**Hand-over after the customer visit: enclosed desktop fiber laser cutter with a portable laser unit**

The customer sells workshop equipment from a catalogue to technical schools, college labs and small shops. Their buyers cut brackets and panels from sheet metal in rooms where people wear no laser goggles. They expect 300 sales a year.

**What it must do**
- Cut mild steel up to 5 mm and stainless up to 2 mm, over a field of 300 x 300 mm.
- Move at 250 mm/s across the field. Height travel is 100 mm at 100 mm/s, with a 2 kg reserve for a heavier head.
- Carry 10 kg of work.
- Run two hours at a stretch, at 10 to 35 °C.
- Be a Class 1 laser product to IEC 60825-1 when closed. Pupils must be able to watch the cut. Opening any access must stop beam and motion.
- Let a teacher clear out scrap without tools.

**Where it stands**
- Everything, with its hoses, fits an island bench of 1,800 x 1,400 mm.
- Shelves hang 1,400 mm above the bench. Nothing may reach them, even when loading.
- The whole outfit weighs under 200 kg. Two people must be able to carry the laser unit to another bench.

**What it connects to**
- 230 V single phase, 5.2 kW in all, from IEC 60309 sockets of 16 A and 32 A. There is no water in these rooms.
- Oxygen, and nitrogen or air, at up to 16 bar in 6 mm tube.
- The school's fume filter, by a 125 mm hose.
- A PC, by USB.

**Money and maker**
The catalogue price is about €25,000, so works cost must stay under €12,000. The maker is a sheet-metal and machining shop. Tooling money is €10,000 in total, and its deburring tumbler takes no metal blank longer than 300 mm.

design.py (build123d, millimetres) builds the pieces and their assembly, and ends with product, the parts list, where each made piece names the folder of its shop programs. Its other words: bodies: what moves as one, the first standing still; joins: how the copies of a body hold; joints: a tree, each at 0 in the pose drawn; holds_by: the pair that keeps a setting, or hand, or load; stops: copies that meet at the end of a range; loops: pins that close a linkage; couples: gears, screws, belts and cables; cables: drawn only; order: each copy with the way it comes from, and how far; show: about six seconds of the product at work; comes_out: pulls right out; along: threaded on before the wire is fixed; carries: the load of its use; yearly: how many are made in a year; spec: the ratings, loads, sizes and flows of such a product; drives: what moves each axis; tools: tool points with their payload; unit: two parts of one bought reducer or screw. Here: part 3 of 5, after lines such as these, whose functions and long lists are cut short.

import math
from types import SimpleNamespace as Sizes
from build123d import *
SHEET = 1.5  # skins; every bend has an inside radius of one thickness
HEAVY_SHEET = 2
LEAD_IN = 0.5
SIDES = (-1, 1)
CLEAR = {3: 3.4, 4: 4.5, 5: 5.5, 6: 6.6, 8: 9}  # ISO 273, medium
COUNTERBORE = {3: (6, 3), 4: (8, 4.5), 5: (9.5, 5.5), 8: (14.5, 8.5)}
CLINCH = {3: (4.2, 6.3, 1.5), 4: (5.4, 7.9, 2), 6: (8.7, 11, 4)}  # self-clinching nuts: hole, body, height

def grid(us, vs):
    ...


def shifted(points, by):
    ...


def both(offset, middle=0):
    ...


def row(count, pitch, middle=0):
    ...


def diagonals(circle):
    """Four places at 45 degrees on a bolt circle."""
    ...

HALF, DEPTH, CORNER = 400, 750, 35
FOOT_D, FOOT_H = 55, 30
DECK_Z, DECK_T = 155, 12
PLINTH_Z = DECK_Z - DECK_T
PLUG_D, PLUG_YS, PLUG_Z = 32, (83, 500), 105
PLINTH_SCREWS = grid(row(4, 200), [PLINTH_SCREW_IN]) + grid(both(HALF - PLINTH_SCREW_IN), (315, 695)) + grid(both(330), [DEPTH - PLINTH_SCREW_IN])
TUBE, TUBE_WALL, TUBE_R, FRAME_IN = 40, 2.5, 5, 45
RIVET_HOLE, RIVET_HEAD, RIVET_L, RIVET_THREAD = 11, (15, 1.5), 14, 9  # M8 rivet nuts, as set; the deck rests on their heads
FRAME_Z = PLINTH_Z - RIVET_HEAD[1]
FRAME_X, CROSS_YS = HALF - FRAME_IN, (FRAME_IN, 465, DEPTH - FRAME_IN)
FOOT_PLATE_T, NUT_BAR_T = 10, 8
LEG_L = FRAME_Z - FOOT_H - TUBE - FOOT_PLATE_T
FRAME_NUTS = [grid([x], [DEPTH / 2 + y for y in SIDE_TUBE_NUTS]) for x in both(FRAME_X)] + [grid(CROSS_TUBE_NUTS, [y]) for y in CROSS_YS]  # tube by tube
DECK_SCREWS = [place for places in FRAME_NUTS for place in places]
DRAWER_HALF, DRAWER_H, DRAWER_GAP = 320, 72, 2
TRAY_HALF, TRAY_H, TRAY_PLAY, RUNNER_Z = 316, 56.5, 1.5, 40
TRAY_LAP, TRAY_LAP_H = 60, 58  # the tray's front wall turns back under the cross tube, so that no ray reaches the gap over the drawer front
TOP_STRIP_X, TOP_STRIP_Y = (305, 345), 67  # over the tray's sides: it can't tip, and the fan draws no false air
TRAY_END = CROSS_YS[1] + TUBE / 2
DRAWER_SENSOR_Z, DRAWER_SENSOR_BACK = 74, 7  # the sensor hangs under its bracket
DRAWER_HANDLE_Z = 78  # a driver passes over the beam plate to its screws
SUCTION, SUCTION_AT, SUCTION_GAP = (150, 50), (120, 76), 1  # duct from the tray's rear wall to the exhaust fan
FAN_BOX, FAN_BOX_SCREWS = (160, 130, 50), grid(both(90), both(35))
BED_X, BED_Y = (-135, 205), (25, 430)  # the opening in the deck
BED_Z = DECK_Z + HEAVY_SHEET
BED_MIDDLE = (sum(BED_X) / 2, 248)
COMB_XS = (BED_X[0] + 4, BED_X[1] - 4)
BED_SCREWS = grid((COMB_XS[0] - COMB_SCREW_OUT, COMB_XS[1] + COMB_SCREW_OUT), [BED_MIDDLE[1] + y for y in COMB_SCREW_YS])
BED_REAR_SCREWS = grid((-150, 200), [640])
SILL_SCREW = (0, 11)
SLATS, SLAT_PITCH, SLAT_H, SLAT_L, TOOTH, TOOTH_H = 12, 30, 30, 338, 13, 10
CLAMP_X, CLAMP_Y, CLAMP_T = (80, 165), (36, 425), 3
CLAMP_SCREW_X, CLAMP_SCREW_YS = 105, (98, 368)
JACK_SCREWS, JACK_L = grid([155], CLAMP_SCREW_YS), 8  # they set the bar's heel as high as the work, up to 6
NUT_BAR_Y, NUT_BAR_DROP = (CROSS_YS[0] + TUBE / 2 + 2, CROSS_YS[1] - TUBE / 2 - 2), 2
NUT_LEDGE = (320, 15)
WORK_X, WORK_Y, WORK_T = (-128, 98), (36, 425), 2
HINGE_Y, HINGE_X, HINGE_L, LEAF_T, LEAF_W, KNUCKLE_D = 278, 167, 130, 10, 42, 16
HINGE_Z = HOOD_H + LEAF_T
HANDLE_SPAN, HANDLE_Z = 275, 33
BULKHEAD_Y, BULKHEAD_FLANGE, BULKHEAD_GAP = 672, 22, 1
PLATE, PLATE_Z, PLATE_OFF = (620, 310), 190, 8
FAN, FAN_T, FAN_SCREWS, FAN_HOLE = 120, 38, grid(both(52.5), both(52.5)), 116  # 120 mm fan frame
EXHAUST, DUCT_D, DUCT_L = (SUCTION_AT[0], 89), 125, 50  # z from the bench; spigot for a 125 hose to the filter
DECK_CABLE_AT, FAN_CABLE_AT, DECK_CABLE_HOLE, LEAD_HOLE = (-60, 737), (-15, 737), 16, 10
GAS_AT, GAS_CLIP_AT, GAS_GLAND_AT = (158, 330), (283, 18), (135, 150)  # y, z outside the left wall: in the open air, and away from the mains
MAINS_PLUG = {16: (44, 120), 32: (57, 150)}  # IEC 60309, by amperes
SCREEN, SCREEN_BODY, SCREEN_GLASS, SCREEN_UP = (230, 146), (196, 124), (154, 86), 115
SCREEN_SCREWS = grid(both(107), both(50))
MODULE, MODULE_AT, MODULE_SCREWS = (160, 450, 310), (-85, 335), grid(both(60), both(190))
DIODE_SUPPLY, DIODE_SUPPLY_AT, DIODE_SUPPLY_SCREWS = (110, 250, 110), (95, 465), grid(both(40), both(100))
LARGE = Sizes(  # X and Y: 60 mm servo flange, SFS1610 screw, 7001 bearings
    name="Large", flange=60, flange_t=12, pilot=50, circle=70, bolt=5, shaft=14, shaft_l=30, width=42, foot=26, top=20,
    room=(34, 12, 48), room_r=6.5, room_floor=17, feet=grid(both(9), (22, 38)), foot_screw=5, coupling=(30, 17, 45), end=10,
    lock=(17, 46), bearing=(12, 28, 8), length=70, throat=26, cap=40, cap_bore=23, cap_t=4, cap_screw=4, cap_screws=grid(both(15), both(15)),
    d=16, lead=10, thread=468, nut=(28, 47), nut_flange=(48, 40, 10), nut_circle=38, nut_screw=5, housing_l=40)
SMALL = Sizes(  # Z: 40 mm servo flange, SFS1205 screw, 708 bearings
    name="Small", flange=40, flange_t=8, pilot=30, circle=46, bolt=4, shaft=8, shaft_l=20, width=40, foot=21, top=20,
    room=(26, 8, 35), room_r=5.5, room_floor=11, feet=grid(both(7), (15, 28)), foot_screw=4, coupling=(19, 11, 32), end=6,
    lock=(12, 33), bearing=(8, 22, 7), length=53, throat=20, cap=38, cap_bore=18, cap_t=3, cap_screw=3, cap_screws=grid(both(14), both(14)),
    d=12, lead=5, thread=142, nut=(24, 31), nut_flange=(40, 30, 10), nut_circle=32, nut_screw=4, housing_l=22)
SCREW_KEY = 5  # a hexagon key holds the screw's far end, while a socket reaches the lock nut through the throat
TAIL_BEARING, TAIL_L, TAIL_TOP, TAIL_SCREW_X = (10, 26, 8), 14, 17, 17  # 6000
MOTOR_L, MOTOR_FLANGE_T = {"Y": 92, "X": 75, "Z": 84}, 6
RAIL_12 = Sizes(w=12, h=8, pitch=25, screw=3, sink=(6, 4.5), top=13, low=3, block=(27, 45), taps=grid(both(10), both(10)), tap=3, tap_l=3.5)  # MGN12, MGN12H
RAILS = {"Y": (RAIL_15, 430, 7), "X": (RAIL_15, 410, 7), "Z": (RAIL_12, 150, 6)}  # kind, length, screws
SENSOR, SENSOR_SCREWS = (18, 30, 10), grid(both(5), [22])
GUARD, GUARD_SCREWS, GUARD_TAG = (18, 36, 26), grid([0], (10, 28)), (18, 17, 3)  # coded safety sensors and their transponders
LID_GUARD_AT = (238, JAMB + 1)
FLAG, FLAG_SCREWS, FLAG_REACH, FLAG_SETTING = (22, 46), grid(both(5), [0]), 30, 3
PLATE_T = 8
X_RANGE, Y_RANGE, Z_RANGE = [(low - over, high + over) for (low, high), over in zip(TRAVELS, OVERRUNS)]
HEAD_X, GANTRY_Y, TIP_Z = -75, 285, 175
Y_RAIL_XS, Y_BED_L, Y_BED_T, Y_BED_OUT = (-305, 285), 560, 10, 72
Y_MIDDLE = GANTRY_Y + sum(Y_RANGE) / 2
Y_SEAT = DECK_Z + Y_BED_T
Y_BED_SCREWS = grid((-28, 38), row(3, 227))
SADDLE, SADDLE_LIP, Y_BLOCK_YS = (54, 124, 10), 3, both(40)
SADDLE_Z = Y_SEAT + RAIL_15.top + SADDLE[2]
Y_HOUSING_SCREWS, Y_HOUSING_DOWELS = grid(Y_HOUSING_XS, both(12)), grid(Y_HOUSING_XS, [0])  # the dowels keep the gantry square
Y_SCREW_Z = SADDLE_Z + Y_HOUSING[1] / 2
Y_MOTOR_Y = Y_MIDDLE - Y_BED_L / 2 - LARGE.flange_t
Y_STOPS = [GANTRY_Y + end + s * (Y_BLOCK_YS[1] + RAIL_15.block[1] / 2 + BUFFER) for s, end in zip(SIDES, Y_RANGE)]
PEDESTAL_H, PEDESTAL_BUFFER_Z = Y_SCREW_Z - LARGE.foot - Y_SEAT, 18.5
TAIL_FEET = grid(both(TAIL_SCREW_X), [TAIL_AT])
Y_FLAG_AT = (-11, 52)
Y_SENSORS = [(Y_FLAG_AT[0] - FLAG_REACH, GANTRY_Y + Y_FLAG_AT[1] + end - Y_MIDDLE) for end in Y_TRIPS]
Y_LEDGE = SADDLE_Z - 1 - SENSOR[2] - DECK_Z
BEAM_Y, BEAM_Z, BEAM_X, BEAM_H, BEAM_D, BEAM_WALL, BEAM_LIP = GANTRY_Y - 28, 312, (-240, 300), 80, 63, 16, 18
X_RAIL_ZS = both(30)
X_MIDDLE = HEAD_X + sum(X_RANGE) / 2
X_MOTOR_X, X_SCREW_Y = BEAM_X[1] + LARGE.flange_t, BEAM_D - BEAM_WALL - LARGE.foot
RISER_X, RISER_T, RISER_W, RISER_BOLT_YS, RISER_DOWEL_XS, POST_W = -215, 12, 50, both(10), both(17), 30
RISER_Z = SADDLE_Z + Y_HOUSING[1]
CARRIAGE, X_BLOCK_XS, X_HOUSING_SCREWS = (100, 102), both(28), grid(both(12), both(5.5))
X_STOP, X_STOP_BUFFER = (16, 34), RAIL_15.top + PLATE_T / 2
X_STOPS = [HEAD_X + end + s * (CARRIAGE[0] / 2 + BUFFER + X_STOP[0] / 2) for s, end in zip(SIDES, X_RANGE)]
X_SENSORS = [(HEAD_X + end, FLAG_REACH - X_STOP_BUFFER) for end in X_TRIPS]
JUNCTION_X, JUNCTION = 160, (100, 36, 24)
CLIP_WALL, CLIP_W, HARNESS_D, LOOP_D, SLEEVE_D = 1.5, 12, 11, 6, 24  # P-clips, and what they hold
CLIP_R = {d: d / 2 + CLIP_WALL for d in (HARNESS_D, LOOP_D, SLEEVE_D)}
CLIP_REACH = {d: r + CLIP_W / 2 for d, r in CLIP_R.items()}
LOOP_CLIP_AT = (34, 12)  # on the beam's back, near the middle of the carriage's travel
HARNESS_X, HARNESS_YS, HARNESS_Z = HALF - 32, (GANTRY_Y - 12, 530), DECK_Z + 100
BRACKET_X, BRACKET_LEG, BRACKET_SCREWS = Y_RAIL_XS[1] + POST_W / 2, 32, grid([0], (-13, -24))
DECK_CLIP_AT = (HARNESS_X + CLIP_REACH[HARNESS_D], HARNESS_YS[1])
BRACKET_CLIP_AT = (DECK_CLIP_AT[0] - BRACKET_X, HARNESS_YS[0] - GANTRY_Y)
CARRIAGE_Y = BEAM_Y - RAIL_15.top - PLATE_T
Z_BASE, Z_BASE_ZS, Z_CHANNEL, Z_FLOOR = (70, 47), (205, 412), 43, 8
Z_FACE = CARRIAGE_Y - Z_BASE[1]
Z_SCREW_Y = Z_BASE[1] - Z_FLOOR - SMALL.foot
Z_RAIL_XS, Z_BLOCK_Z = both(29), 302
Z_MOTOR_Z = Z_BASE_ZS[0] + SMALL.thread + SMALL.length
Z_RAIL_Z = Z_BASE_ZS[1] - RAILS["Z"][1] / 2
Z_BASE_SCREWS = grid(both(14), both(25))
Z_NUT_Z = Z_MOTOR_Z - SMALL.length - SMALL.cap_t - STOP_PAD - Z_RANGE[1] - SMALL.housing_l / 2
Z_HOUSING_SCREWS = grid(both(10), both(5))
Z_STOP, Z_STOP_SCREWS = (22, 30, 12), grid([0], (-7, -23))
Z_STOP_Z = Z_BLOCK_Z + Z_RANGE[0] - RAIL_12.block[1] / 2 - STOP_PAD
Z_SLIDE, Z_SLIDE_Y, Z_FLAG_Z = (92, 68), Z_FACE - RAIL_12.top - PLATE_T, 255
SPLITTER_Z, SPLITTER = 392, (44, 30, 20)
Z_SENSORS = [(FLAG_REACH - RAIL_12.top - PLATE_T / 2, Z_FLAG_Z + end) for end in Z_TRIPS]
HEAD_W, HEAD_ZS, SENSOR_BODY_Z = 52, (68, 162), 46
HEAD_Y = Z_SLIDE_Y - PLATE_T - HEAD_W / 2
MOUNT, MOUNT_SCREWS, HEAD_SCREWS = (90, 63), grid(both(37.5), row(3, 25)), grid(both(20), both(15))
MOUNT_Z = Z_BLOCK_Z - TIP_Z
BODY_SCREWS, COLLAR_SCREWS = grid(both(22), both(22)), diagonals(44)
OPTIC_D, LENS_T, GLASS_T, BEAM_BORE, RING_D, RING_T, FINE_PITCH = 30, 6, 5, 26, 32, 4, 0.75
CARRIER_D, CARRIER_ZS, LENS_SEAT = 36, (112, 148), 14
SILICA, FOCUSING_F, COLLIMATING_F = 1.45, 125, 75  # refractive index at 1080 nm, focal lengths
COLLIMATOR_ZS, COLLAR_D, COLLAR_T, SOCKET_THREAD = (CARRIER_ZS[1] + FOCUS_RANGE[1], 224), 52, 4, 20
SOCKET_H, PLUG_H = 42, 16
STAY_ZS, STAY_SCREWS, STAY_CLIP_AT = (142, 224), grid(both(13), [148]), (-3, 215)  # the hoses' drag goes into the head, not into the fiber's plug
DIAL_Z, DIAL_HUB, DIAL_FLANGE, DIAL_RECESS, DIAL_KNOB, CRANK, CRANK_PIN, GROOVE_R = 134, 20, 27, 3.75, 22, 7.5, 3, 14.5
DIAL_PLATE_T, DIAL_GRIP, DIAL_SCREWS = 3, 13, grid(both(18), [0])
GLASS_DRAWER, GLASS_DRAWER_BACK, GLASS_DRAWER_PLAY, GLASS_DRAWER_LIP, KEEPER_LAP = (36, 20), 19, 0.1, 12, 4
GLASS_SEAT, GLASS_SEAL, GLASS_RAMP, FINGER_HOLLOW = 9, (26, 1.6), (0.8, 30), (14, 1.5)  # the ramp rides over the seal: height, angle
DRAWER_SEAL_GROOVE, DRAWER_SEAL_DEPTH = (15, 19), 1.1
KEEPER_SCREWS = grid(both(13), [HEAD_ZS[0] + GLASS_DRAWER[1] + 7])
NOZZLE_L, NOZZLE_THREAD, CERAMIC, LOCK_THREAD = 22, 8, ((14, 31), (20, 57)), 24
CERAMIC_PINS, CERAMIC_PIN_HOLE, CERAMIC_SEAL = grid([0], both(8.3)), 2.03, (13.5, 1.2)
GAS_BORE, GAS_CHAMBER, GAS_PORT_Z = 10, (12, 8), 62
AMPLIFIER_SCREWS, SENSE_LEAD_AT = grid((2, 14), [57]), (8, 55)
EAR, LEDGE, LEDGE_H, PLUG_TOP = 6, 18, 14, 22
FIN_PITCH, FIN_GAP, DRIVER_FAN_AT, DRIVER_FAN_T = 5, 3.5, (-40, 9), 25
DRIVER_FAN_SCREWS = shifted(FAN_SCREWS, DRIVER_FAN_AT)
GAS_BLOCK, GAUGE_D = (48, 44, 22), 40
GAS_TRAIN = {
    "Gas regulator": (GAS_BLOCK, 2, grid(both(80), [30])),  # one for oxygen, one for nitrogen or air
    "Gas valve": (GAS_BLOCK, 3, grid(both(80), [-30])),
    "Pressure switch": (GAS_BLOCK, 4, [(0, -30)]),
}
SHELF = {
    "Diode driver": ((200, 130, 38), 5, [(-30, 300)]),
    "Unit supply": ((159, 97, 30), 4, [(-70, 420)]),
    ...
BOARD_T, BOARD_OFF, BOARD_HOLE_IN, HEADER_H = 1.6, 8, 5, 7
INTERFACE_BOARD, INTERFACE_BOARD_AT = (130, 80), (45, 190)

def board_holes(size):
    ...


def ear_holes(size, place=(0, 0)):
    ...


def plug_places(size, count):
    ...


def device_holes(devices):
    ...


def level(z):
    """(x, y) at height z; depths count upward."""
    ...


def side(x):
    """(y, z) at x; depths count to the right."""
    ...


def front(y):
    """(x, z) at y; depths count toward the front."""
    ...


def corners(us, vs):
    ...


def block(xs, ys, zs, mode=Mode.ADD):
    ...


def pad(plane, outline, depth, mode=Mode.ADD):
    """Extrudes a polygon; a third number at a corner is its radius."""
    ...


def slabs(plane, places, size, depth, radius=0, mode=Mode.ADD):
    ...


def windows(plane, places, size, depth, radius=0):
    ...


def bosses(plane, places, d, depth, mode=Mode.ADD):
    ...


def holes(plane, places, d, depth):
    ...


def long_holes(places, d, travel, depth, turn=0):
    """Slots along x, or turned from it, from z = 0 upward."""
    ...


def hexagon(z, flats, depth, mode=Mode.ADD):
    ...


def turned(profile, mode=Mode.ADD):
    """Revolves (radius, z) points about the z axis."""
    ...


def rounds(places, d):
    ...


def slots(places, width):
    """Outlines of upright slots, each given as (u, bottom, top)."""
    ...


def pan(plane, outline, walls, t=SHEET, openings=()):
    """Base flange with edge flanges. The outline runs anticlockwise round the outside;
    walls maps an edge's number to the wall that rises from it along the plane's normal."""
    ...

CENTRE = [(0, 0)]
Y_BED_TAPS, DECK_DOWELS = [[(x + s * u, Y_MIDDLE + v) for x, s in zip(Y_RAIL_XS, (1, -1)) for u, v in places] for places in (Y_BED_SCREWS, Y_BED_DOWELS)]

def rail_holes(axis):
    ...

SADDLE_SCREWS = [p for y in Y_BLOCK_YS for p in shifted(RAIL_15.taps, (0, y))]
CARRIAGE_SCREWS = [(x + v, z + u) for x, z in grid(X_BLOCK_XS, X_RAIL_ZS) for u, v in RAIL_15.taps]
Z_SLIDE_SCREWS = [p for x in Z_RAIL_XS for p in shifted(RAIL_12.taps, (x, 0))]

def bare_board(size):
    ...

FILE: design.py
def make_interface_board():
    return bare_board(INTERFACE_BOARD)


# ---------------------------------------------------------------- standard parts

HEADS = {"Cap": {3: (5.5, 3, 2.5), 4: (7, 4, 3), 5: (8.5, 5, 4), 6: (10, 6, 5), 8: (13, 8, 6)},  # ISO 4762: head, height, key
         "Button": {3: (5.7, 1.65, 2), 4: (7.6, 2.2, 2.5), 5: (9.5, 2.75, 3), 6: (10.5, 3.3, 4)}}  # ISO 7380


def make_screw(kind, d, length):
    head, high, key = HEADS[kind][d]
    crown = [(head / 2, 0.9 * high), (0.45 * head, high)] if kind == "Cap" else [(head / 2, 0.15 * high), (0.45 * head, 0.4 * high), (0.23 * head, high)]
    with BuildPart() as screw:
        turned([(0, -length), (0.4 * d, -length), (d / 2, 0.1 * d - length), (d / 2, 0), (head / 2, 0), *crown, (0, high)])
        hexagon(high, key, -0.55 * high, Mode.SUBTRACT)
    return screw.part


def make_set_screw(d, length):
    with BuildPart() as screw:
        turned([(0, -length), (0.38 * d, -length), (d / 2, 0.12 * d - length), (d / 2, 0), (0, 0)])
        hexagon(0, d / 2, -0.6 * d, Mode.SUBTRACT)
    return screw.part


def make_turned(profile):
    with BuildPart() as part:
        turned(profile)
    return part.part


def make_ring(bore, outside, high):
    return make_turned(corners((bore / 2, outside / 2), (0, high)))


def make_pin(d, length):
    return make_turned([(0, 0), (0.4 * d, 0), (d / 2, 0.1 * d), (d / 2, length - 0.1 * d), (0.4 * d, length), (0, length)])


def make_clinch_nut(d):
    hole, body, high = CLINCH[d]
    return make_turned([(d / 2, -0.9), (hole / 2, -0.9), (hole / 2, 0), (body / 2, 0), (body / 2, high), (d / 2, high)])


def make_rivet_nut():
    (head, high), body, bulge = RIVET_HEAD, RIVET_HOLE / 2, RIVET_THREAD - RIVET_L
    return make_turned([(4.2, high), (head / 2, high), (head / 2, 0), (body, 0), (body, -TUBE_WALL), (body + 1.5, -TUBE_WALL), (body + 1.5, bulge + 1),
                        (body, bulge), (body, -RIVET_L), (4, -RIVET_L), (4, bulge), (4.2, bulge)])


def make_nut(d, flats, high):
    with BuildPart() as nut:
        hexagon(0, flats, high)
        Hole(d / 2)
    return nut.part


def make_dome_nut():
    with BuildPart() as nut:
        hexagon(0, 8, 4)
        bosses(level(4), CENTRE, 7.6, 6)
        fillet(nut.edges().sort_by(Axis.Z)[-1], 3.6)
        holes(level(0), CENTRE, 5, 7)
    return nut.part


def make_o_ring(bore, cord):
    with BuildPart() as ring:
        Torus((bore + cord) / 2, cord / 2)
    return ring.part


def race(bearing):
    return bearing[0] + 0.32 * (bearing[1] - bearing[0])


def make_inner_ring(bearing):
    return make_ring(bearing[0], race(bearing), bearing[2])


def make_outer_ring(bearing):
    return make_ring(race(bearing) + 0.1, bearing[1], bearing[2])


def make_rubber_mount(d, tip, high, stud, stud_l):
    """A foot or buffer: the rubber stands on z = 0 and its stud points down."""
    edge = d / 12
    return make_turned([(0, -stud_l), (stud / 2, -stud_l), (stud / 2, 0), (d / 2, 0), (tip / 2, high - edge), (tip / 2 - edge, high), (0, high)])


def make_clip(d):
    with BuildPart() as clip:
        eye = [(-CLIP_REACH[d], CLIP_R[d])]
        block((-CLIP_REACH[d], CLIP_W / 2), both(CLIP_W / 2), (0, 3))
        bosses(front(CLIP_W / 2), eye, 2 * CLIP_R[d], CLIP_W)
        holes(front(CLIP_W / 2), eye, d + 0.4, CLIP_W)
        holes(level(0), CENTRE, CLEAR[4], 3)
    return clip.part


def make_grommet(hole, bore, panel):
    lip = hole / 2 + 2
    return make_turned([(bore / 2, 2), (lip - 1, 2), (lip, 0), (hole / 2, 0), (hole / 2, -panel), (hole / 2 + 0.8, -panel), (hole / 2 - 1, -panel - 3), (bore / 2, -panel - 3)])


# ---------------------------------------------------------------- bought motion parts


def rail_section(kind, play=0):
    half, waist, top = kind.w / 2 + play, kind.w / 2 - 1.2 + play, kind.h + play
    right = [(half, 0), (half, kind.h - 4.6), (waist, kind.h - 3.4), (waist, kind.h - 2.4), (half, kind.h - 1.2), (half, top)]
    return right + [(-x, z) for x, z in right[::-1]]


def make_rail(axis):
    kind, length, _ = RAILS[axis]
    with BuildPart() as rail:
        pad(front(length / 2), rail_section(kind), length)
        with Locations(*[(u, v, kind.h) for u, v in rail_holes(axis)]):
            CounterBoreHole(CLEAR[kind.screw] / 2, kind.sink[0] / 2, kind.sink[1])
    return rail.part


def make_guide_block(kind):
    wide, length = kind.block
    with BuildPart() as guide:
        block(both(wide / 2), both(length / 2 - 6), (kind.low, kind.top))
        block(both(wide / 2 - 0.5), both(length / 2), (kind.low, kind.top - 0.5))  # end caps and wipers
        pad(front(length / 2), rail_section(kind, 0.04), length, Mode.SUBTRACT)
        holes(level(kind.top), kind.taps, kind.tap, -kind.tap_l)
    return guide.part


def make_ball_screw(k):
    start, end = k.shaft_l + 2, k.length + k.thread
    tail = [(TAIL_BEARING[0] / 2, end), (TAIL_BEARING[0] / 2, end + TAIL_BEARING[2]), (4, end + TAIL_BEARING[2] + 1)] if k is LARGE else []
    outside = [(k.end / 2 - LEAD_IN, start), (k.end / 2, start + LEAD_IN), (k.end / 2, k.coupling[2]), (k.bearing[0] / 2, k.coupling[2]),
               (k.bearing[0] / 2, k.length), (k.d / 2, k.length), (k.d / 2, end - 1), (k.d / 2 - 1, end), *tail]
    with BuildPart() as screw:
        turned([(0, start), *outside, (0, outside[-1][1])])
        hexagon(outside[-1][1], SCREW_KEY, -SCREW_KEY, Mode.SUBTRACT)
    return screw.part


def make_ball_nut(k):
    (body, length), (flange, flats, thick) = k.nut, k.nut_flange
    with BuildPart() as nut:
        with BuildSketch():
            Circle(flange / 2)
            Rectangle(flange, flats, mode=Mode.INTERSECT)
        extrude(amount=thick)
        bosses(level(0), CENTRE, body - 0.03, thick - length)
        Hole(k.d / 2 + 0.03)
        holes(level(0), diagonals(k.nut_circle) + grid(both(k.nut_circle / 2), [0]), CLEAR[k.nut_screw], thick)
    return nut.part


def make_lock_nut(k):
    high = k.length - 2 * k.bearing[2] - k.lock[1]
    with BuildPart() as nut:
        hexagon(0, k.lock[0], high - 1.5)
        bosses(level(0), CENTRE, race(k.bearing) - 1, high)
        Hole(k.bearing[0] / 2)
    return nut.part


def make_coupling(k):
    d, start, end = k.coupling
    with BuildPart() as coupling:
        turned([(k.shaft / 2, start), (d / 2, start), (d / 2, k.shaft_l - 1), (d / 2 - 2, k.shaft_l - 1), (d / 2 - 2, k.shaft_l + 3), (d / 2, k.shaft_l + 3),
                (d / 2, end), (k.end / 2, end), (k.end / 2, k.shaft_l + 1), (k.shaft / 2, k.shaft_l + 1)])
        for hub in ((start, k.shaft_l - 2), (k.shaft_l + 4, end)):
            block((0, d), both(0.5), hub, Mode.SUBTRACT)
    return coupling.part


def motor_plugs(axis):
    """Mouths of the power plug and the encoder plug, on the motor's foot side."""
    k = SMALL if axis == "Z" else LARGE
    return [(0, -k.flange / 2 - 10, z - MOTOR_L[axis]) for z in (30, 10)]


def make_motor(axis):
    k, length = SMALL if axis == "Z" else LARGE, MOTOR_L[axis]
    with BuildPart() as motor:
        slabs(level(0), CENTRE, (k.flange, k.flange), -length, 3)
        windows(level(-MOTOR_FLANGE_T), grid(both(k.flange / 2), both(k.flange / 2)), (4.1 * k.bolt, 4.1 * k.bolt), -length, k.bolt)
        with BuildSketch(level(20 - length)):  # seam of the encoder's cover
            Rectangle(k.flange + 2, k.flange + 2)
            Rectangle(k.flange - 2, k.flange - 2, mode=Mode.SUBTRACT)
        extrude(amount=1, mode=Mode.SUBTRACT)
        bosses(level(0), CENTRE, k.pilot - 0.03, 3)
        holes(level(0), diagonals(k.circle), CLEAR[k.bolt], -MOTOR_FLANGE_T)
        holes(level(3), CENTRE, k.shaft + 0.1, -13)
        slabs(front(-k.flange / 2), [(x, z) for x, _, z in motor_plugs(axis)], (16, 13), 10, 2)
    return motor.part


def make_motor_shaft(k):
    return make_turned([(0, -10), (k.shaft / 2, -10), (k.shaft / 2, k.shaft_l - LEAD_IN), (k.shaft / 2 - LEAD_IN, k.shaft_l), (0, k.shaft_l)])


def make_sensor(size, screws, setting=0):
    with BuildPart() as sensor:
        slabs(level(0), [(0, size[1] / 2)], size[:2], size[2], 1.5)
        long_holes(screws, CLEAR[3], setting, size[2]) if setting else holes(level(0), screws, CLEAR[3], size[2])
    return sensor.part


def make_safety_tag():
    with BuildPart() as tag:
        slabs(level(0), CENTRE, GUARD_TAG[:2], GUARD_TAG[2], 1.5)
    return tag.part


# ---------------------------------------------------------------- bought parts of the head


LENS_CROWN = BEAM_BORE / 2 - 0.5


def lens_thickness(focal):
    radius = (SILICA - 1) * focal
    return LENS_T + radius - math.sqrt(radius ** 2 - LENS_CROWN ** 2)


def back_focus(focal):
    """From a plano-convex lens's flat face to its focus."""
    return focal - lens_thickness(focal) / SILICA


def make_lens(focal):
    with BuildPart() as lens:
        with BuildSketch(Plane.XZ):
            with BuildLine():
                rim = Polyline((0, lens_thickness(focal)), (0, 0), (OPTIC_D / 2, 0), (OPTIC_D / 2, LENS_T), (LENS_CROWN, LENS_T))
                TangentArc(rim @ 0, rim @ 1, tangent=(1, 0))
            make_face()
        revolve(axis=Axis.Z)
    return lens.part


def make_ceramic_ring():
    (nose, shoulder), (collar, top) = CERAMIC
    with BuildPart() as ring:
        turned([(NOZZLE_THREAD / 2, NOZZLE_L), (nose / 2, NOZZLE_L), (nose / 2, shoulder), (collar / 2, shoulder), (collar / 2, top),
                (GAS_BORE / 2, top), (NOZZLE_THREAD / 2, shoulder + 2)])
        holes(level(top), CERAMIC_PINS, 2.2, -3)
    return ring.part


def make_fiber_socket():
    return make_turned([(6, -8), (SOCKET_THREAD / 2, -8), (SOCKET_THREAD / 2, 0), (12, 0), (12, 22), (11, 22), (11, 24), (13, 24),
                        (13, SOCKET_H - 2), (11, SOCKET_H), (6, SOCKET_H)])


def make_fiber_plug():
    """The fiber ends at its tip, in the collimating lens's focus."""
    tip = round(COLLIMATOR_ZS[0] + LENS_SEAT + back_focus(COLLIMATING_F) - COLLIMATOR_ZS[1] - SOCKET_H, 1)
    return make_turned([(0, tip), (5.98, tip), (5.98, 0), (7, 0), (7, 12), (5, PLUG_H), (0, PLUG_H)])


AMPLIFIER, AMPLIFIER_TOP = (10, 22, 32), (HEAD_W / 2 + 5, 8, 97)
ELBOW_TOP = (-HEAD_W / 2 - 10, 0, GAS_PORT_Z + 18)


def make_height_amplifier():
    with BuildPart() as amplifier:
        x, y, top = AMPLIFIER_TOP
        slabs(level(SENSOR_BODY_Z + 6), [(x, y)], AMPLIFIER[:2], AMPLIFIER[2], 1)
        bosses(level(top), [(x, y)], 8, SENSOR_BODY_Z + AMPLIFIER[2] - top)  # SMA plug
        holes(side(HEAD_W / 2), AMPLIFIER_SCREWS, CLEAR[3], AMPLIFIER[0])
    return amplifier.part


def make_gas_elbow():
    with BuildPart() as elbow:
        turned([(0, -5), (2.5, -5), (2.5, 0), (5.5, 0), (5.5, 16), (0, 16)])
        bosses(front(0), [(0, 10)], 10, -18)
        holes(level(-5), CENTRE, 2.5, 16)
        holes(front(0), [(0, 10)], 4, -18)
    return elbow.part


# ---------------------------------------------------------------- bought electrics and gas parts


def device_body(size, plugs):
    """A case with two fixing ears, and a ledge that carries its keyed plugs."""
    wide, deep, high = size
    slabs(level(0), CENTRE, (wide, deep), high)
    block(both(wide / 2), (-deep / 2, LEDGE - deep / 2), (LEDGE_H, high), Mode.SUBTRACT)
    slabs(level(0), CENTRE, (wide + 4 * EAR - 2, 14), 3)
    holes(level(0), ear_holes(size), CLEAR[4], 3)
    slabs(level(LEDGE_H), plug_places(size, plugs), (10, 10), PLUG_TOP - LEDGE_H)


def make_device(size, plugs, *_):
    with BuildPart() as device:
        device_body(size, plugs)
        if size[1] > 60:  # cooling ribs
            windows(level(size[2]), grid(row(size[0] // 14 - 1, 14), [LEDGE / 2]), (6, size[1] - LEDGE - 16), -4)
    return device.part


def make_diode_driver():
    """A fan on its four posts blows down through its fins."""
    size, plugs, _ = SHELF["Diode driver"]
    with BuildPart() as driver:
        device_body(size, plugs)
        windows(level(size[2]), grid(row(size[0] // FIN_PITCH - 1, FIN_PITCH), [LEDGE / 2]), (FIN_GAP, size[1] - LEDGE), LEDGE_H - size[2])
        bosses(level(0), DRIVER_FAN_SCREWS, 9, size[2])
        holes(level(size[2]), DRIVER_FAN_SCREWS, 4, -12)
    return driver.part


def make_gas_device(name, knob, gauge=False):
    size, ports, _ = GAS_TRAIN[name]
    with BuildPart() as device:
        device_body(size, ports)
        bosses(level(size[2]), [(0, LEDGE / 2)], knob, 20)
        if gauge:  # it faces the operator
            bosses(front(size[1] / 2), [(0, size[2] - 6)], 10, -10)
            bosses(front(size[1] / 2 + 10), [(0, GAUGE_D / 2 + 1)], GAUGE_D, -16)
            holes(front(size[1] / 2 + 26), [(0, GAUGE_D / 2 + 1)], GAUGE_D - 4, 2)
    return device.part


def make_fan(hole, thick=FAN_T):
    with BuildPart() as fan:
        slabs(level(0), CENTRE, (FAN, FAN), thick, 6)
        holes(level(0), CENTRE, FAN_HOLE, thick)
        holes(level(0), FAN_SCREWS, hole, thick)
        bosses(level(1), CENTRE, 46, thick - 3)
        with PolarLocations(0, 2, angular_range=180), Locations((0, 0, 2.5)):
            Box(FAN_HOLE + 2, 5, 3)
        with PolarLocations(37, 7), Locations(Location((0, 0, thick / 2 + 1), (45, 0, 0))):
            Box(36, 26, 1.5)
    return fan.part


def make_fan_guard():
    with BuildPart() as guard:
        bars = [(x, *both(math.sqrt((FAN_HOLE / 2 - 2) ** 2 - x ** 2))) for x in row(13, 8)]
        pan(level(0), corners(both(FAN / 2), both(FAN / 2)), {}, openings=slots(bars, 6) + rounds(FAN_SCREWS, CLEAR[4]))
    return guard.part


BARREL_L, CONTACT_L = 12, 30

def make_panel_part(d, head, bore=0, barrel=BARREL_L):
    """Threaded barrel through a panel at z = 0, with the profile head in front of it."""
    return make_turned([(bore / 2, -barrel), (d / 2, -barrel), (d / 2, 0), *head, (bore / 2, head[-1][1])])


def make_mains_plug(amperes):
    d, length = MAINS_PLUG[amperes]
    with BuildPart() as plug:
        turned([(0, 0), (9, 0), (d / 2, length / 4), (d / 2, length), (0, length)])
        holes(level(length), CENTRE, d - 6, -length / 3)
        bosses(level(length - 4), [(0, -11), (-10, 6), (10, 6)], 5, -length / 3)
    return plug.part


def make_stop_button():
    with BuildPart() as button:
        turned([(0, -BARREL_L), (11, -BARREL_L), (11, 0), (15, 0), (15, 9), (12, 10), (12, 14), (20, 16), (20, 30), (0, 30)])
        fillet(button.edges().filter_by(GeomType.CIRCLE).sort_by(Axis.Z)[-1], 8)
    return button.part


def make_rotary_switch():
    with BuildPart() as switch:
        slabs(level(0), CENTRE, (40, 40), 12, 3)
        turned([(0, -BARREL_L), (11, -BARREL_L), (11, 1), (18, 1), (18, 24), (16, 27), (0, 27)])
        slabs(level(27), CENTRE, (7, 30), 7, 3)
    return switch.part


def make_contact_block():
    with BuildPart() as contacts:
        bosses(level(0), CENTRE, 29, BARREL_L)
        slabs(level(BARREL_L), CENTRE, (30, 34), CONTACT_L - BARREL_L, 2)
        holes(level(0), CENTRE, 22, BARREL_L)
    return contacts.part


def make_touchscreen():
    with BuildPart() as screen:
        slabs(level(0), CENTRE, SCREEN, 7, 5)
        chamfer(screen.edges().group_by(Axis.Z)[-1], 2)
        slabs(level(0), CENTRE, SCREEN_BODY, -28, 2)
        windows(level(7), CENTRE, (SCREEN_GLASS[0] + 26, SCREEN_GLASS[1] + 22), -0.6, 2)
        windows(level(7), CENTRE, SCREEN_GLASS, -3)
        holes(level(0), SCREEN_SCREWS, 3, 5.5)
    return screen.part


def make_touchscreen_glass():
    with BuildPart() as glass:
        slabs(level(4), CENTRE, SCREEN_GLASS, 2)
    return glass.part


MODULE_BOSS = 6
MODULE_FIBER, MODULE_PLUGS = (MODULE[0] / 2 + 14, -50, 295), [(MODULE[0] / 2 + 12, y, 230) for y in (-120, -150, -190)]  # the pumps' two poles, monitor


def make_laser_module():
    wide, length, high = MODULE
    with BuildPart() as module:
        slabs(level(0), CENTRE, (wide, length), high - MODULE_BOSS, 4)
        bosses(level(high), MODULE_SCREWS, 14, -MODULE_BOSS)
        windows(front(length / 2), grid(row(33, 4), [high / 2]), (3, 260), length)  # air ducts between the fins
        x, y, z = MODULE_FIBER
        block((wide / 2, x + 9), (y - 65, y - 35), both(9, z))
        bosses(front(y), [(x, z)], 12, 35)  # the fiber's strain relief
        slabs(side(wide / 2), [p[1:] for p in MODULE_PLUGS], (24, 16), 12, 2)
        holes(level(0), MODULE_SCREWS, 5, 12)
        holes(level(high), MODULE_SCREWS, 5, -12)
    return module.part


DIODE_SUPPLY_PLUGS = [(45, y, DIODE_SUPPLY[2] + 10) for y in (60, -75, -108)]  # mains, and the two poles of its output


def make_diode_supply():
    wide, length, high = DIODE_SUPPLY
    with BuildPart() as supply:
        slabs(level(0), CENTRE, (wide, length), high, 2)
        windows(front(length / 2), grid(row(7, 12), [high / 2 + 5]), (6, 70), length)
        slabs(level(high), [p[:2] for p in DIODE_SUPPLY_PLUGS], (16, 30), 10, 2)
        holes(level(0), DIODE_SUPPLY_SCREWS, 5, 12)
    return supply.part


# ---------------------------------------------------------------- places and order of assembly

# Screws on the three axes, the head and the fans go in with medium-strength threadlocker.
PLACES, BODIES, JOINS, GROUPS = {}, {"frame": []}, [], []
UP, DOWN, RIGHT, LEFT, BACK, FRONT = (0, 0, 1), (0, 0, -1), (1, 0, 0), (-1, 0, 0), (0, 1, 0), (0, -1, 0)
HERE, OVER = Location(), Rot(180, 0, 0)


def at(point, z=UP, x=None):
    return Plane(point, x or (BACK if z[0] else RIGHT), z).location


def on(plane, points, way=1):
    """Places on a plane, with z along its normal or against it."""
    return [plane.location * Pos(u, v) * (HERE if way > 0 else OVER) for u, v in points]


def join(kind, these, those):
    JOINS.extend([a, b, kind] for a in these for b in those)


class Bench:
    """Steps of assembly, given in the coordinates of one frame, for one moving body."""

    def __init__(self, frame=HERE, body="frame", steps=None):
        self.frame, self.body, self.steps = frame, body, [] if steps is None else steps

    def of(self, frame=HERE, body=None):
        return Bench(self.frame * frame, body or self.body, self.steps)

    def aside(self, frame=HERE, body=None):
        return Bench(self.frame * frame, body or self.body)

    def point(self, p):
        return [round(v, 4) for v in (self.frame * Pos(*p)).position]

    def vector(self, v):
        return [round(c, 6) for c in (self.frame * Pos(*v)).position - self.frame.position]

    def copies(self, piece, places=HERE):
        names = []
        for place in places if isinstance(places, list) else [places]:
            PLACES.setdefault(piece, []).append(self.frame * place)
            names.append(f"{piece}-{len(PLACES[piece])}")
        BODIES.setdefault(self.body, []).extend(names)
        return names

    def step(self, names, way=UP, travel=60):
        """way is the direction that the copies come from, or a list of moves from their place outward."""
        motion = {"path": [self.vector(move) for move in way]} if isinstance(way, list) else {"from": self.vector(way), "travel": travel}
        self.steps.append({"put": names} | (motion if self.steps else {}))
        return names

    def put(self, piece, places=HERE, way=UP, travel=60, **joins):
        names = self.step(self.copies(piece, places), way, travel)
        for kind, others in joins.items():
            join(kind, names, others)
        return names

    def fit(self, name, group, way=UP, travel=60):
        GROUPS.append({"group": name, "steps": group.steps})
        self.step(["@" + name], way, travel)

    def seat(self, piece, plane, points, way=1, travel=30, via=None, **joins):
        """Puts copies square onto a plane; via is the further move that leads out of a closed room."""
        out = plane.z_dir * way
        return self.put(piece, on(plane, points, way), [tuple(out * travel), via] if via else tuple(out), travel, **joins)

    def screws(self, kind, d, length, plane, points, way=1, sunk=False, via=None):
        plane = plane.offset(-way * COUNTERBORE[d][1]) if sunk else plane
        return self.seat(f"{kind} screw M{d}x{length}", plane, points, way, length + 10, via)


def fit_guard(bench):
    bench.put("Safety sensor")
    bench.screws("Cap", 3, 35, level(GUARD[2]), GUARD_SCREWS)


def weld_base(bench):
    frame, z = bench.aside(), FRAME_Z - TUBE / 2
    left = frame.put("Side tube", at((-FRAME_X, DEPTH / 2, z), UP, BACK))
    cross = frame.put("Cross tube", [Pos(0, y, z) for y in CROSS_YS], RIGHT, weld=left)
    right = frame.put("Side tube", at((FRAME_X, DEPTH / 2, z), UP, BACK), RIGHT, weld=cross)
    for s, rail in zip(SIDES, (left, right)):
        feet = grid([s * FRAME_X], CROSS_YS[::2])
        legs = frame.put("Leg", [at((x, y, z - TUBE / 2 - LEG_L / 2), RIGHT, UP) for x, y in feet], DOWN, weld=rail)
        for leg, foot in zip(legs, feet):
            frame.put("Foot plate", Pos(*foot, FOOT_H), DOWN, weld=[leg])
        frame.put("Runner", at((s * (FRAME_X - TUBE / 2), DEPTH / 2, RUNNER_Z), UP, (s, 0, 0)), DOWN, 80, weld=legs)
        frame.put("Top strip", Pos(s * sum(TOP_STRIP_X) / 2, 0, FRAME_Z - TUBE), [(0, 0, -2), (-s * 100, 0, 0), (0, 0, -80)], weld=rail + cross[1:2])
    for s, x in zip(SIDES, BED_X):
        frame.put("Chute side", at((x + s * 22, sum(CROSS_YS[:2]) / 2, FRAME_Z - TUBE + 4), UP, (s, 0, 0)), weld=cross[:2])
    for s, y, member in zip(SIDES, CROSS_YS, cross):
        frame.put("Nut bar ledge", Pos(BED_MIDDLE[0], y - s * (TUBE + NUT_LEDGE[1]) / 2, BED_Z - SLAT_H - NUT_BAR_T - NUT_BAR_DROP), weld=[member])
    stop = frame.aside(Pos(0, TRAY_END, DRAWER_SENSOR_Z))
    stop.seat("Clinch nut M3", level(0), shifted(GUARD_SCREWS, (0, DRAWER_SENSOR_BACK)), press=stop.put("Drawer stop", weld=cross[1:2]))
    frame.fit("drawer stop", stop, BACK)
    for member, places in zip(left + right + cross, FRAME_NUTS):
        frame.seat("Rivet nut M8", level(FRAME_Z), places, stake=[member])
    fit_guard(frame.of(Pos(0, TRAY_END + DRAWER_SENSOR_BACK, DRAWER_SENSOR_Z - HEAVY_SHEET) * Rot(0, 180, 0)))
    bench.fit("base frame", frame)
    bench.put("Clamp nut bar", Pos(0, 0, BED_Z - SLAT_H))  # captive between its ledges and the deck; the clamp's screws draw it up to the slats
    deck = bench.put("Deck", Pos(0, 0, DECK_Z))
    bench.seat("Dowel 6x16", level(DECK_Z - 8), DECK_DOWELS, press=deck)
    bench.screws("Cap", 8, 20, level(DECK_Z), DECK_SCREWS, sunk=True)
    skin = bench.put("Plinth skin", Pos(0, 0, FOOT_H), DOWN, 130)
    panel = bench.aside()
    back = panel.put("Plinth back", Pos(0, 0, FOOT_H))
    panel.seat("Clinch nut M4", front(DEPTH - SHEET), shifted(FAN_BOX_SCREWS, EXHAUST), press=back)
    bench.fit("plinth back", panel, DOWN, 130)
    bench.seat("Lead grommet", level(PLINTH_Z - SHEET), [DECK_CABLE_AT, FAN_CABLE_AT], -1, snap=back)
    bench.seat("Lead grommet", front(DEPTH), [(FAN_CABLE_AT[0], EXHAUST[1])], -1, snap=back)
    bench.screws("Button", 5, 10, level(PLINTH_Z - SHEET), PLINTH_SCREWS, -1)
    bench.seat("Blanking grommet", side(HALF), grid(PLUG_YS, [PLUG_Z]), snap=skin)
    bench.seat("Cabinet foot", level(FOOT_H), grid(both(FRAME_X), CROSS_YS[::2]), -1)


def fit_exhaust(bench):
    """Down-draught: air comes in by the electrical bay, passes down through the slats, and leaves the tray with the fume."""
    exhaust, face = bench.aside(), front(DEPTH + SHEET + FAN_BOX[2])
    flange = exhaust.put("Suction flange", Pos(0, DEPTH, 0))
    exhaust.put("Suction duct", Pos(SUCTION_AT[0], 0, SUCTION_AT[1]), FRONT, weld=flange)
    box = exhaust.aside()
    box.seat("Clinch nut M4", face.offset(SHEET), shifted(FAN_SCREWS, EXHAUST), travel=FAN_BOX[2], press=box.seat("Fan box", face, [EXHAUST], weld=flange))
    exhaust.fit("fan box", box, BACK)
    exhaust.seat("Exhaust fan", face, [EXHAUST], -1)
    exhaust.seat("Fan guard", face.offset(-FAN_T), [EXHAUST], -1)
    spigot, outer = exhaust.aside(), face.offset(-FAN_T - 2 * SHEET)
    spigot.seat("Exhaust duct", outer, [EXHAUST], -1, weld=spigot.seat("Duct flange", outer, [EXHAUST]))
    exhaust.fit("spigot", spigot, BACK)
    exhaust.screws("Cap", 4, 50, outer, shifted(FAN_SCREWS, EXHAUST), -1)
    bench.fit("exhaust", exhaust, BACK, DEPTH - TRAY_END)
    bench.screws("Button", 4, 8, front(DEPTH + SHEET), shifted(FAN_BOX_SCREWS, EXHAUST), -1)


def fit_rail(bench, axis, body, blocks, screw_l):
    """A rail on z = 0 along y, and its blocks, which run on from its end."""
    kind, length, _ = RAILS[axis]
    bench.put(f"{axis} rail")
    bench.screws("Cap", kind.screw, screw_l, level(kind.h - kind.sink[1]), rail_holes(axis))
    for y in blocks:
        bench.of(body=body).put(f"Guide block {kind.w}", Pos(0, y, 0), [(0, length / 2 - y + kind.block[1] / 2 + 2, 0), (0, 0, 60)])


def fit_bearing(bench, name, z, rotor, way, seats):
    rings = bench.copies(f"Outer ring {name}", Pos(0, 0, z)) + bench.of(body=rotor).copies(f"Inner ring {name}", Pos(0, 0, z))
    bench.step(rings, way, 30)
    join("press", rings[1:], seats)


def fit_drive(bench, axis, k, moves, nut_at, nut_turn, foot_l, tail_l=None):
    """Housing, bearings, ball screw, coupling and motor of one axis, in the drive's coordinates."""
    rotor, bearing = f"{axis} rotor", "7001" if k is LARGE else "708"
    bench.put(f"{k.name} drive housing", way=BACK)
    bench.screws("Cap", k.foot_screw, foot_l, front(-k.room_floor), k.feet, -1, sunk=True)
    for n in (2, 1):
        fit_bearing(bench, bearing, k.length - n * k.bearing[2], rotor, UP, [])
    bench.put(f"{k.name} bearing cap", Pos(0, 0, k.length))
    bench.screws("Button", k.cap_screw, 10, level(k.length + k.cap_t), k.cap_screws)
    spindle, face = bench.aside(body=moves), nut_at + k.housing_l / 2
    screw = spindle.of(body=rotor).copies(f"Ball screw {k.d}")
    spindle.step(screw + spindle.copies(f"Ball nut {k.d}", Pos(0, 0, face) * Rot(0, 0, nut_turn)))
    spindle.put(f"{axis} nut housing", Pos(0, 0, nut_at), DOWN, face)
    spindle.screws("Cap", k.nut_screw, 20, level(face + k.nut_flange[2]), diagonals(k.nut_circle))
    if tail_l:
        fit_bearing(spindle.of(body=bench.body), "6000", k.length + k.thread, rotor, UP, screw)
        spindle.of(body=bench.body).put("Tail block", Pos(0, 0, k.length + k.thread))
    else:
        spindle.put("Stop pad", Pos(0, k.nut[0] / 2 + 4.5, nut_at - k.housing_l / 2), DOWN, glue=["Z nut housing-1"])
    bench.fit(f"{axis} screw", spindle, [(0, 0, 50), (0, 80, 0)])
    if tail_l:
        bench.screws("Cap", 4, tail_l, front(TAIL_TOP), TAIL_FEET, -1)
    bench.of(body=rotor).put(f"Lock nut M{k.bearing[0]}", Pos(0, 0, k.lock[1]), DOWN, 70)
    coupling = bench.of(body=rotor).put(f"Coupling {k.coupling[0]}", way=DOWN, clamp=screw)
    shaft = bench.of(body=rotor).copies(f"{axis} motor shaft")
    bench.step(bench.copies(f"{axis} motor") + shaft, DOWN)
    join("clamp", coupling, shaft)
    bench.screws("Cap", k.bolt, 16 if k is LARGE else 14, level(-MOTOR_FLANGE_T), diagonals(k.circle), -1)


def fit_sensors(bench, places):
    names = bench.copies("Limit sensor", places)
    way = tuple(Plane(places[0]).z_dir)
    bench.step(names, way)
    bench.put("Cap screw M3x16", [place * p for place in places for p in on(level(SENSOR[2]), SENSOR_SCREWS)], way, 30)


def fit_flag(bench, way=UP):
    bench.put("Sensor flag", way=way)
    bench.screws("Button", 3, 8, level(SHEET), FLAG_SCREWS)


Y_DRIVE = at((Y_RAIL_XS[0], Y_MOTOR_Y, Y_SCREW_Z), BACK, LEFT)
X_DRIVE = at((X_MOTOR_X, BEAM_Y + X_SCREW_Y, BEAM_Z), LEFT, DOWN)
Z_DRIVE = at((HEAD_X, Z_FACE + Z_SCREW_Y, Z_MOTOR_Z), DOWN, RIGHT)
JUNCTION_PLACE = at((JUNCTION_X, BEAM_Y + BEAM_D, BEAM_Z), BACK)
SPLITTER_PLACE = at((HEAD_X, CARRIAGE_Y, SPLITTER_Z), BACK)
HEAD = Pos(HEAD_X, HEAD_Y, TIP_Z)
LOOP_CLIP = at((LOOP_CLIP_AT[0], BEAM_Y + BEAM_D, BEAM_Z + LOOP_CLIP_AT[1]), BACK)
SLEEVE_CLIP = at((HEAD_W / 2 + HEAVY_SHEET, *STAY_CLIP_AT), RIGHT)
GAS_CLIP = at((-HALF, *GAS_CLIP_AT), LEFT)
Y_SENSOR_PLACES = [at((Y_RAIL_XS[0] + x, Y_MIDDLE + y, DECK_Z + Y_LEDGE), UP, BACK) for x, y in Y_SENSORS]
X_SENSOR_PLACES = [Pos(x, BEAM_Y + y, BEAM_Z + BEAM_H / 2) for x, y in X_SENSORS]
Z_SENSOR_PLACES = [at((HEAD_X + Z_BASE[0] / 2, Z_FACE + y, z), RIGHT, DOWN) for y, z in Z_SENSORS]


def fit_y_axis(bench):
    for x, s in zip(Y_RAIL_XS, (1, -1)):
        bed = bench.of(at((x, Y_MIDDLE, DECK_Z), UP, (s, 0, 0)))
        bed.put("Y bed")
        bed.screws("Cap", 5, 20, level(Y_BED_T), Y_BED_SCREWS)
        fit_rail(bench.of(Pos(x, Y_MIDDLE, Y_SEAT)), "Y", "gantry", [GANTRY_Y + y - Y_MIDDLE for y in Y_BLOCK_YS], 16)
    for name, y, way in zip(("Front pedestal", "Rear pedestal"), Y_STOPS, SIDES):
        pedestal = bench.aside(Pos(Y_RAIL_XS[0], Y_MOTOR_Y, Y_SEAT))
        pedestal.put(name)
        pedestal.seat("Buffer", front(y - Y_MOTOR_Y), [(0, PEDESTAL_BUFFER_Z)], way)
        bench.fit(name.lower(), pedestal)
    saddle = bench.of(Pos(Y_RAIL_XS[0], GANTRY_Y, SADDLE_Z), "gantry")
    saddle.put("Drive saddle")
    saddle.screws("Cap", 4, 10, level(0), SADDLE_SCREWS, sunk=True)
    fit_drive(bench.of(Y_DRIVE), "Y", LARGE, "gantry", GANTRY_Y - Y_MOTOR_Y, 0, 40, 80)
    fit_sensors(bench, Y_SENSOR_PLACES)
    fit_flag(saddle.of(at((*Y_FLAG_AT, 0), UP, BACK)), [(0, 0, 5), (0, 15, 0), (0, 0, 60)])


def fit_z_axis(bench):
    base = bench.of(Pos(HEAD_X, Z_FACE, 0))
    base.put("Z base", way=FRONT)
    base.screws("Cap", 4, 10, front(Z_BASE[1] - Z_FLOOR), shifted(Z_BASE_SCREWS, (0, BEAM_Z)), sunk=True)
    fit_drive(bench.of(Z_DRIVE), "Z", SMALL, "head", Z_MOTOR_Z - Z_NUT_Z, 0, 12)
    for x in Z_RAIL_XS:
        fit_rail(base.of(at((x, 0, Z_RAIL_Z), FRONT)), "Z", "head", [Z_BLOCK_Z - Z_RAIL_Z], 10)
    stop = base.of(at((Z_RAIL_XS[0], 0, Z_STOP_Z), FRONT))
    block_name = stop.put("Z stop")
    stop.screws("Cap", 4, 16, level(Z_STOP[2]), Z_STOP_SCREWS, sunk=True)
    stop.put("Stop pad", at((-RAIL_12.w / 2 - 4.5, 0, 7), FRONT), [(0, 5, 0), (0, 0, 30)], glue=block_name)
    fit_sensors(bench, Z_SENSOR_PLACES)
    bench.of(SPLITTER_PLACE).put("Cable splitter")
    bench.of(SPLITTER_PLACE).screws("Cap", 4, 12, level(3), ear_holes(SPLITTER))
    slide = bench.of(Pos(HEAD_X, Z_SLIDE_Y, Z_BLOCK_Z), "head")
    slide.put("Z slide", way=FRONT)
    slide.screws("Cap", 3, 8, front(0), Z_SLIDE_SCREWS, sunk=True)
    slide.screws("Cap", 4, 12, front(0), shifted(Z_HOUSING_SCREWS, (0, Z_NUT_Z - Z_BLOCK_Z)), sunk=True)
    fit_flag(slide.of(at((Z_SLIDE[0] / 2, PLATE_T / 2, Z_FLAG_Z - Z_BLOCK_Z), RIGHT, DOWN)))


def fit_clip(bench, piece="Cable clip"):
    bench.put(piece)
    bench.screws("Cap", 4, 10, level(3), CENTRE)


def fit_gantry(bench):
    gantry, under = bench.aside(body="gantry"), BEAM_Z - BEAM_H / 2
    beam = gantry.put("Beam", Pos(0, BEAM_Y, BEAM_Z))
    gantry.put("Dowel 6x16", [Pos(RISER_X + x, GANTRY_Y, under - 7) for x in RISER_DOWEL_XS], DOWN, press=beam)
    riser = gantry.aside(Pos(Y_RAIL_XS[0], GANTRY_Y, 0))  # it takes its dowels on the press; they slip through the nut housing into the saddle
    riser.put("Dowel 6x60", on(level(SADDLE_Z - 8), Y_HOUSING_DOWELS), DOWN, press=riser.put("Left riser", Pos(0, 0, RISER_Z)))
    gantry.fit("left riser", riser, DOWN)
    gantry.screws("Cap", 8, 45, level(RISER_Z), grid([RISER_X], [GANTRY_Y + y for y in RISER_BOLT_YS]), -1)
    right = gantry.of(Pos(Y_RAIL_XS[1], GANTRY_Y, SADDLE_Z))
    right.put("Right post", way=DOWN)
    right.put("Saddle", way=DOWN)
    right.screws("Cap", 8, 100, level(-SADDLE[2]), grid([0], RISER_BOLT_YS), -1)
    arm = gantry.aside(Pos(BRACKET_X, GANTRY_Y, HARNESS_Z))
    fit_plate(arm, "Harness bracket", [BRACKET_CLIP_AT])
    fit_clip(arm.of(Pos(*BRACKET_CLIP_AT)))
    gantry.fit("harness bracket", arm, RIGHT)
    gantry.screws("Cap", 4, 10, side(BRACKET_X + HEAVY_SHEET), shifted(BRACKET_SCREWS, (GANTRY_Y, HARNESS_Z)))
    fit_drive(gantry.of(X_DRIVE), "X", LARGE, "carriage", X_MOTOR_X - HEAD_X, 90, 14, 55)
    for z in X_RAIL_ZS:
        fit_rail(gantry.of(at((X_MIDDLE, BEAM_Y, BEAM_Z + z), FRONT, UP)), "X", "carriage", [X_MIDDLE - HEAD_X + x for x in X_BLOCK_XS], 16)
    plate = gantry.of(Pos(HEAD_X, CARRIAGE_Y, BEAM_Z), "carriage")
    plate.put("Carriage plate", way=FRONT)
    plate.screws("Cap", 4, 8, front(0), CARRIAGE_SCREWS, sunk=True)
    plate.screws("Cap", 4, 12, front(0), X_HOUSING_SCREWS, sunk=True)
    fit_sensors(gantry, X_SENSOR_PLACES)
    fit_flag(plate.of(Pos(0, PLATE_T / 2, CARRIAGE[1] / 2)))
    fit_z_axis(gantry.of(body="carriage"))
    gantry.put("X stop", [Pos(x, BEAM_Y, BEAM_Z) for x in X_STOPS], FRONT)
    gantry.screws("Cap", 4, 40, front(BEAM_Y - X_STOP[1]), grid(X_STOPS, [BEAM_Z + z for z in X_RAIL_ZS]), sunk=True)
    for s, x in zip(SIDES, X_STOPS):
        gantry.seat("Buffer", side(x - s * X_STOP[0] / 2), [(BEAM_Y - X_STOP_BUFFER, BEAM_Z)], -s, 20)
    box = gantry.of(JUNCTION_PLACE)
    box.put("Junction box")
    box.screws("Cap", 4, 12, level(3), ear_holes(JUNCTION))
    fit_clip(gantry.of(LOOP_CLIP), "Lead clip")
    fit_clip(bench.of(Pos(*DECK_CLIP_AT, DECK_Z)))
    bench.fit("gantry", gantry, UP, 120)
    left = bench.of(Pos(Y_RAIL_XS[0], GANTRY_Y, 0), "gantry")
    left.screws("Cap", 5, 65, level(RISER_Z + RISER_T), Y_HOUSING_SCREWS)
    bench.of(Pos(Y_RAIL_XS[1], GANTRY_Y, SADDLE_Z), "gantry").screws("Cap", 4, 10, level(0), SADDLE_SCREWS, sunk=True)


def fit_lens(bench, lens, z, turn=HERE):
    """Each lens turns its flat face to its focus."""
    bench.put(lens, Pos(0, 0, z + LENS_SEAT - LENS_T / 2) * turn * Pos(0, 0, -LENS_T / 2), DOWN)
    bench.put("Retaining ring", Pos(0, 0, z + LENS_SEAT - LENS_T - RING_T), DOWN)


def fit_head(bench):
    head, face = bench.aside(HEAD, "head"), -HEAD_W / 2
    head.put("Head body")
    cell = head.aside(body="lens")
    cell.put("Lens carrier")
    fit_lens(cell, "Focusing lens", CARRIER_ZS[0])
    head.fit("lens cell", cell, UP, 80)
    dial_place = at((0, face, DIAL_Z), FRONT)
    dial = head.aside(dial_place, "dial")
    knob = dial.put("Focus dial")
    dial.put("Dowel 3x12", Pos(CRANK, 0, GROOVE_R + 0.2 + face), DOWN, press=knob)
    head.fit("focus dial", dial, FRONT)
    head.of(dial_place).put("Dial O-ring", Pos(0, 0, 1 - DIAL_RECESS / 2))  # 50 Shore, greased
    head.of(dial_place).put("Dial plate")
    head.of(dial_place).screws("Cap", 3, 8, level(DIAL_PLATE_T), DIAL_SCREWS)
    collimator = head.aside()
    collimator.put("Collimator tube")
    fit_lens(collimator, "Collimating lens", COLLIMATOR_ZS[0], OVER)
    collimator.put("Fiber socket", Pos(0, 0, COLLIMATOR_ZS[1]))
    head.fit("collimator", collimator)
    head.screws("Cap", 3, 10, level(HEAD_ZS[1] + COLLAR_T), COLLAR_SCREWS)
    nose = head.aside()
    sensor_body = nose.put("Sensor body")
    nose.put("Drawer O-ring", Pos(0, 0, HEAD_ZS[0] + (GLASS_DRAWER_PLAY - DRAWER_SEAL_DEPTH) / 2))
    head.fit("sensor body", nose, DOWN)
    head.screws("Cap", 3, 25, level(SENSOR_BODY_Z), BODY_SCREWS, -1, sunk=True)
    head.put("Dowel 2x6", on(level(CERAMIC[1][1] - 2), CERAMIC_PINS), DOWN, glue=sensor_body)  # retaining compound
    head.put("Ceramic O-ring", Pos(0, 0, CERAMIC[1][1] + CERAMIC_SEAL[1] / 2), DOWN)
    for piece in ("Ceramic ring", "Ceramic nut", "Nozzle"):
        head.put(piece, way=DOWN)
    drawer = head.aside(Pos(0, 0, HEAD_ZS[0] + GLASS_DRAWER_PLAY))
    drawer.put("Glass drawer")
    for piece, z in (("Glass O-ring", -GLASS_SEAL[1] / 2), ("Protective glass", 0), ("Glass ring", GLASS_T)):
        drawer.put(piece, Pos(0, 0, GLASS_SEAT + z))
    head.fit("glass drawer", drawer, FRONT)
    head.put("Drawer keeper", Pos(0, face, 0), FRONT)
    head.screws("Cap", 3, 8, front(face - DIAL_PLATE_T), KEEPER_SCREWS)
    head.put("Gas elbow", at((-HEAD_W / 2, 0, GAS_PORT_Z), LEFT, FRONT), LEFT)
    head.put("Height amplifier", way=RIGHT)
    head.screws("Cap", 3, 16, side(HEAD_W / 2 + AMPLIFIER[0]), AMPLIFIER_SCREWS)
    stay = head.aside()
    stay.seat("Clinch nut M4", side(HEAD_W / 2), [STAY_CLIP_AT], -1, press=stay.put("Hose stay"))
    fit_clip(stay.of(SLEEVE_CLIP), "Sleeve clip")
    head.fit("hose stay", stay, RIGHT)
    head.screws("Cap", 3, 8, side(HEAD_W / 2 + HEAVY_SHEET), STAY_SCREWS)
    head.put("Head mount", Pos(0, -face, MOUNT_Z), BACK)
    head.screws("Cap", 4, 12, front(PLATE_T - face), shifted(HEAD_SCREWS, (0, MOUNT_Z)), -1, sunk=True)
    bench.fit("cutting head", head, FRONT, 150)
    bench.of(HEAD, "head").screws("Cap", 5, 14, front(-face), shifted(MOUNT_SCREWS, (0, MOUNT_Z)))
    bench.of(HEAD, "head").put("Fiber plug", Pos(0, 0, COLLIMATOR_ZS[1] + SOCKET_H), clamp=["Fiber socket-1"])  # a bayonet with a locking ring


def fit_bed(bench):
    bench.put("Bed plate", Pos(0, 0, DECK_Z))
    bench.screws("Button", 3, 8, level(BED_Z), [SILL_SCREW])
    fit_guard(bench.of(Pos(*LID_GUARD_AT, BED_Z)))
    combs = bench.put("Comb", [at((x, BED_MIDDLE[1], BED_Z), UP, (s, 0, 0)) for s, x in zip(SIDES, COMB_XS)])
    bench.screws("Button", 5, 12, level(BED_Z + HEAVY_SHEET), BED_SCREWS)
    bench.screws("Button", 5, 10, level(BED_Z), BED_REAR_SCREWS)
    slats = bench.put("Slat", [Pos(BED_MIDDLE[0], y, BED_Z) for y in row(SLATS, SLAT_PITCH, BED_MIDDLE[1])], rests=combs)
    bench.put("Work sheet", Pos(0, 0, BED_Z), rests=slats)
    bench.put("Clamp heel", Pos(0, 0, BED_Z + WORK_T))
    clamp = bench.aside(Pos(0, 0, BED_Z + WORK_T))
    clamp.put("Clamp bar")
    clamp.seat("Jack screw", level(JACK_L), JACK_SCREWS)
    bench.fit("sheet clamp", clamp)
    bench.screws("Button", 6, 45, level(BED_Z + WORK_T + CLAMP_T), grid([CLAMP_SCREW_X], CLAMP_SCREW_YS))  # they clamp through bar, work or heel, and slats
    drawer = bench.aside(body="drawer")
    tray = drawer.put("Drawer tray", Pos(0, 0, RUNNER_Z + SHEET))
    drawer.put("Drawer front", at((0, 0, FOOT_H + DRAWER_H / 2), BACK), FRONT, weld=tray)  # spot welds
    drawer.put("Beam plate", Pos(X_MIDDLE, HEAD_Y + sum(Y_RANGE) / 2, RUNNER_Z + 2 * SHEET), [(0, 0, 2), (0, 20, 0), (0, 0, 80)], weld=tray)  # tacked at its corners
    bolts = grid(both(HANDLE_SPAN / 2), [DRAWER_HANDLE_Z])
    drawer.seat("Lid handle", front(0), [(0, DRAWER_HANDLE_Z)])  # the same handle as the lid's
    drawer.seat("Washer M6", front(2 * SHEET), bolts, -1, TRAY_LAP + 20, (0, 0, 80))  # down behind the tray's lap, then forward
    drawer.seat("Cap screw M6x12", front(2 * SHEET + 1.6), bolts, -1, TRAY_LAP + 20, (0, 0, 80))
    drawer.seat("Safety tag", front(TRAY_END), [(0, DRAWER_SENSOR_Z - HEAVY_SHEET - GUARD[2] / 2)], -1, glue=tray)
    bench.fit("scrap drawer", drawer, FRONT, 520)


def fit_plate(bench, name, points):
    plate = bench.put(name)
    bench.seat("Clinch nut M4", level(-HEAVY_SHEET), points, -1, press=plate)
    return plate


def fit_devices(bench, devices):
    for name, (_, _, places) in devices.items():
        bench.put(name, on(level(0), places))
    bench.screws("Cap", 4, 8, level(3), device_holes(devices))


def fit_board(bench, name, size, place, plate):
    points = shifted(board_holes(size), place)
    bench.put("Standoff M3", on(level(-HEAVY_SHEET), points), DOWN, press=plate)
    bench.put(name, Pos(*place, BOARD_OFF))
    bench.screws("Button", 3, 8, level(BOARD_OFF + BOARD_T), points)


def fit_control(bench, piece, plane, points, way, panel=SHEET, via=None):
    bench.seat(piece, plane, points, way)
    bench.seat("Contact block", plane.offset(-way * panel), points, -way, via=via)


def fit_fitting(bench, piece, nut, plane, points):
    bench.seat(piece, plane, points, -1)
    bench.seat(nut, plane.offset(SHEET), points, travel=20)


def fit_lug(bench, plane, points, way=1):
    """Ring terminal and toothed washer on bare metal; gives the plane for the nut or screw."""
    bench.seat("Earth lug", plane, points, way)
    bench.seat("Toothed washer M5", plane.offset(way), points, way)
    return plane.offset(1.6 * way)


def fit_earth_studs(bench, plane, points, panel, way=1):
    bench.put("Stud M5x12", on(plane, points, way), tuple(plane.z_dir * -way), press=panel)
    bench.seat("Nut M5", fit_lug(bench, plane.offset(way * SHEET), points, way), points, way)


HOOD = Pos(0, 0, DECK_Z)
BAY_PLATE = at((0, BULKHEAD_Y + PLATE_OFF + HEAVY_SHEET, DECK_Z + PLATE_Z), BACK, LEFT)
LID_OPEN = Pos(0, HINGE_Y, HINGE_Z) * OVER * Pos(0, -HINGE_Y, -HINGE_Z)
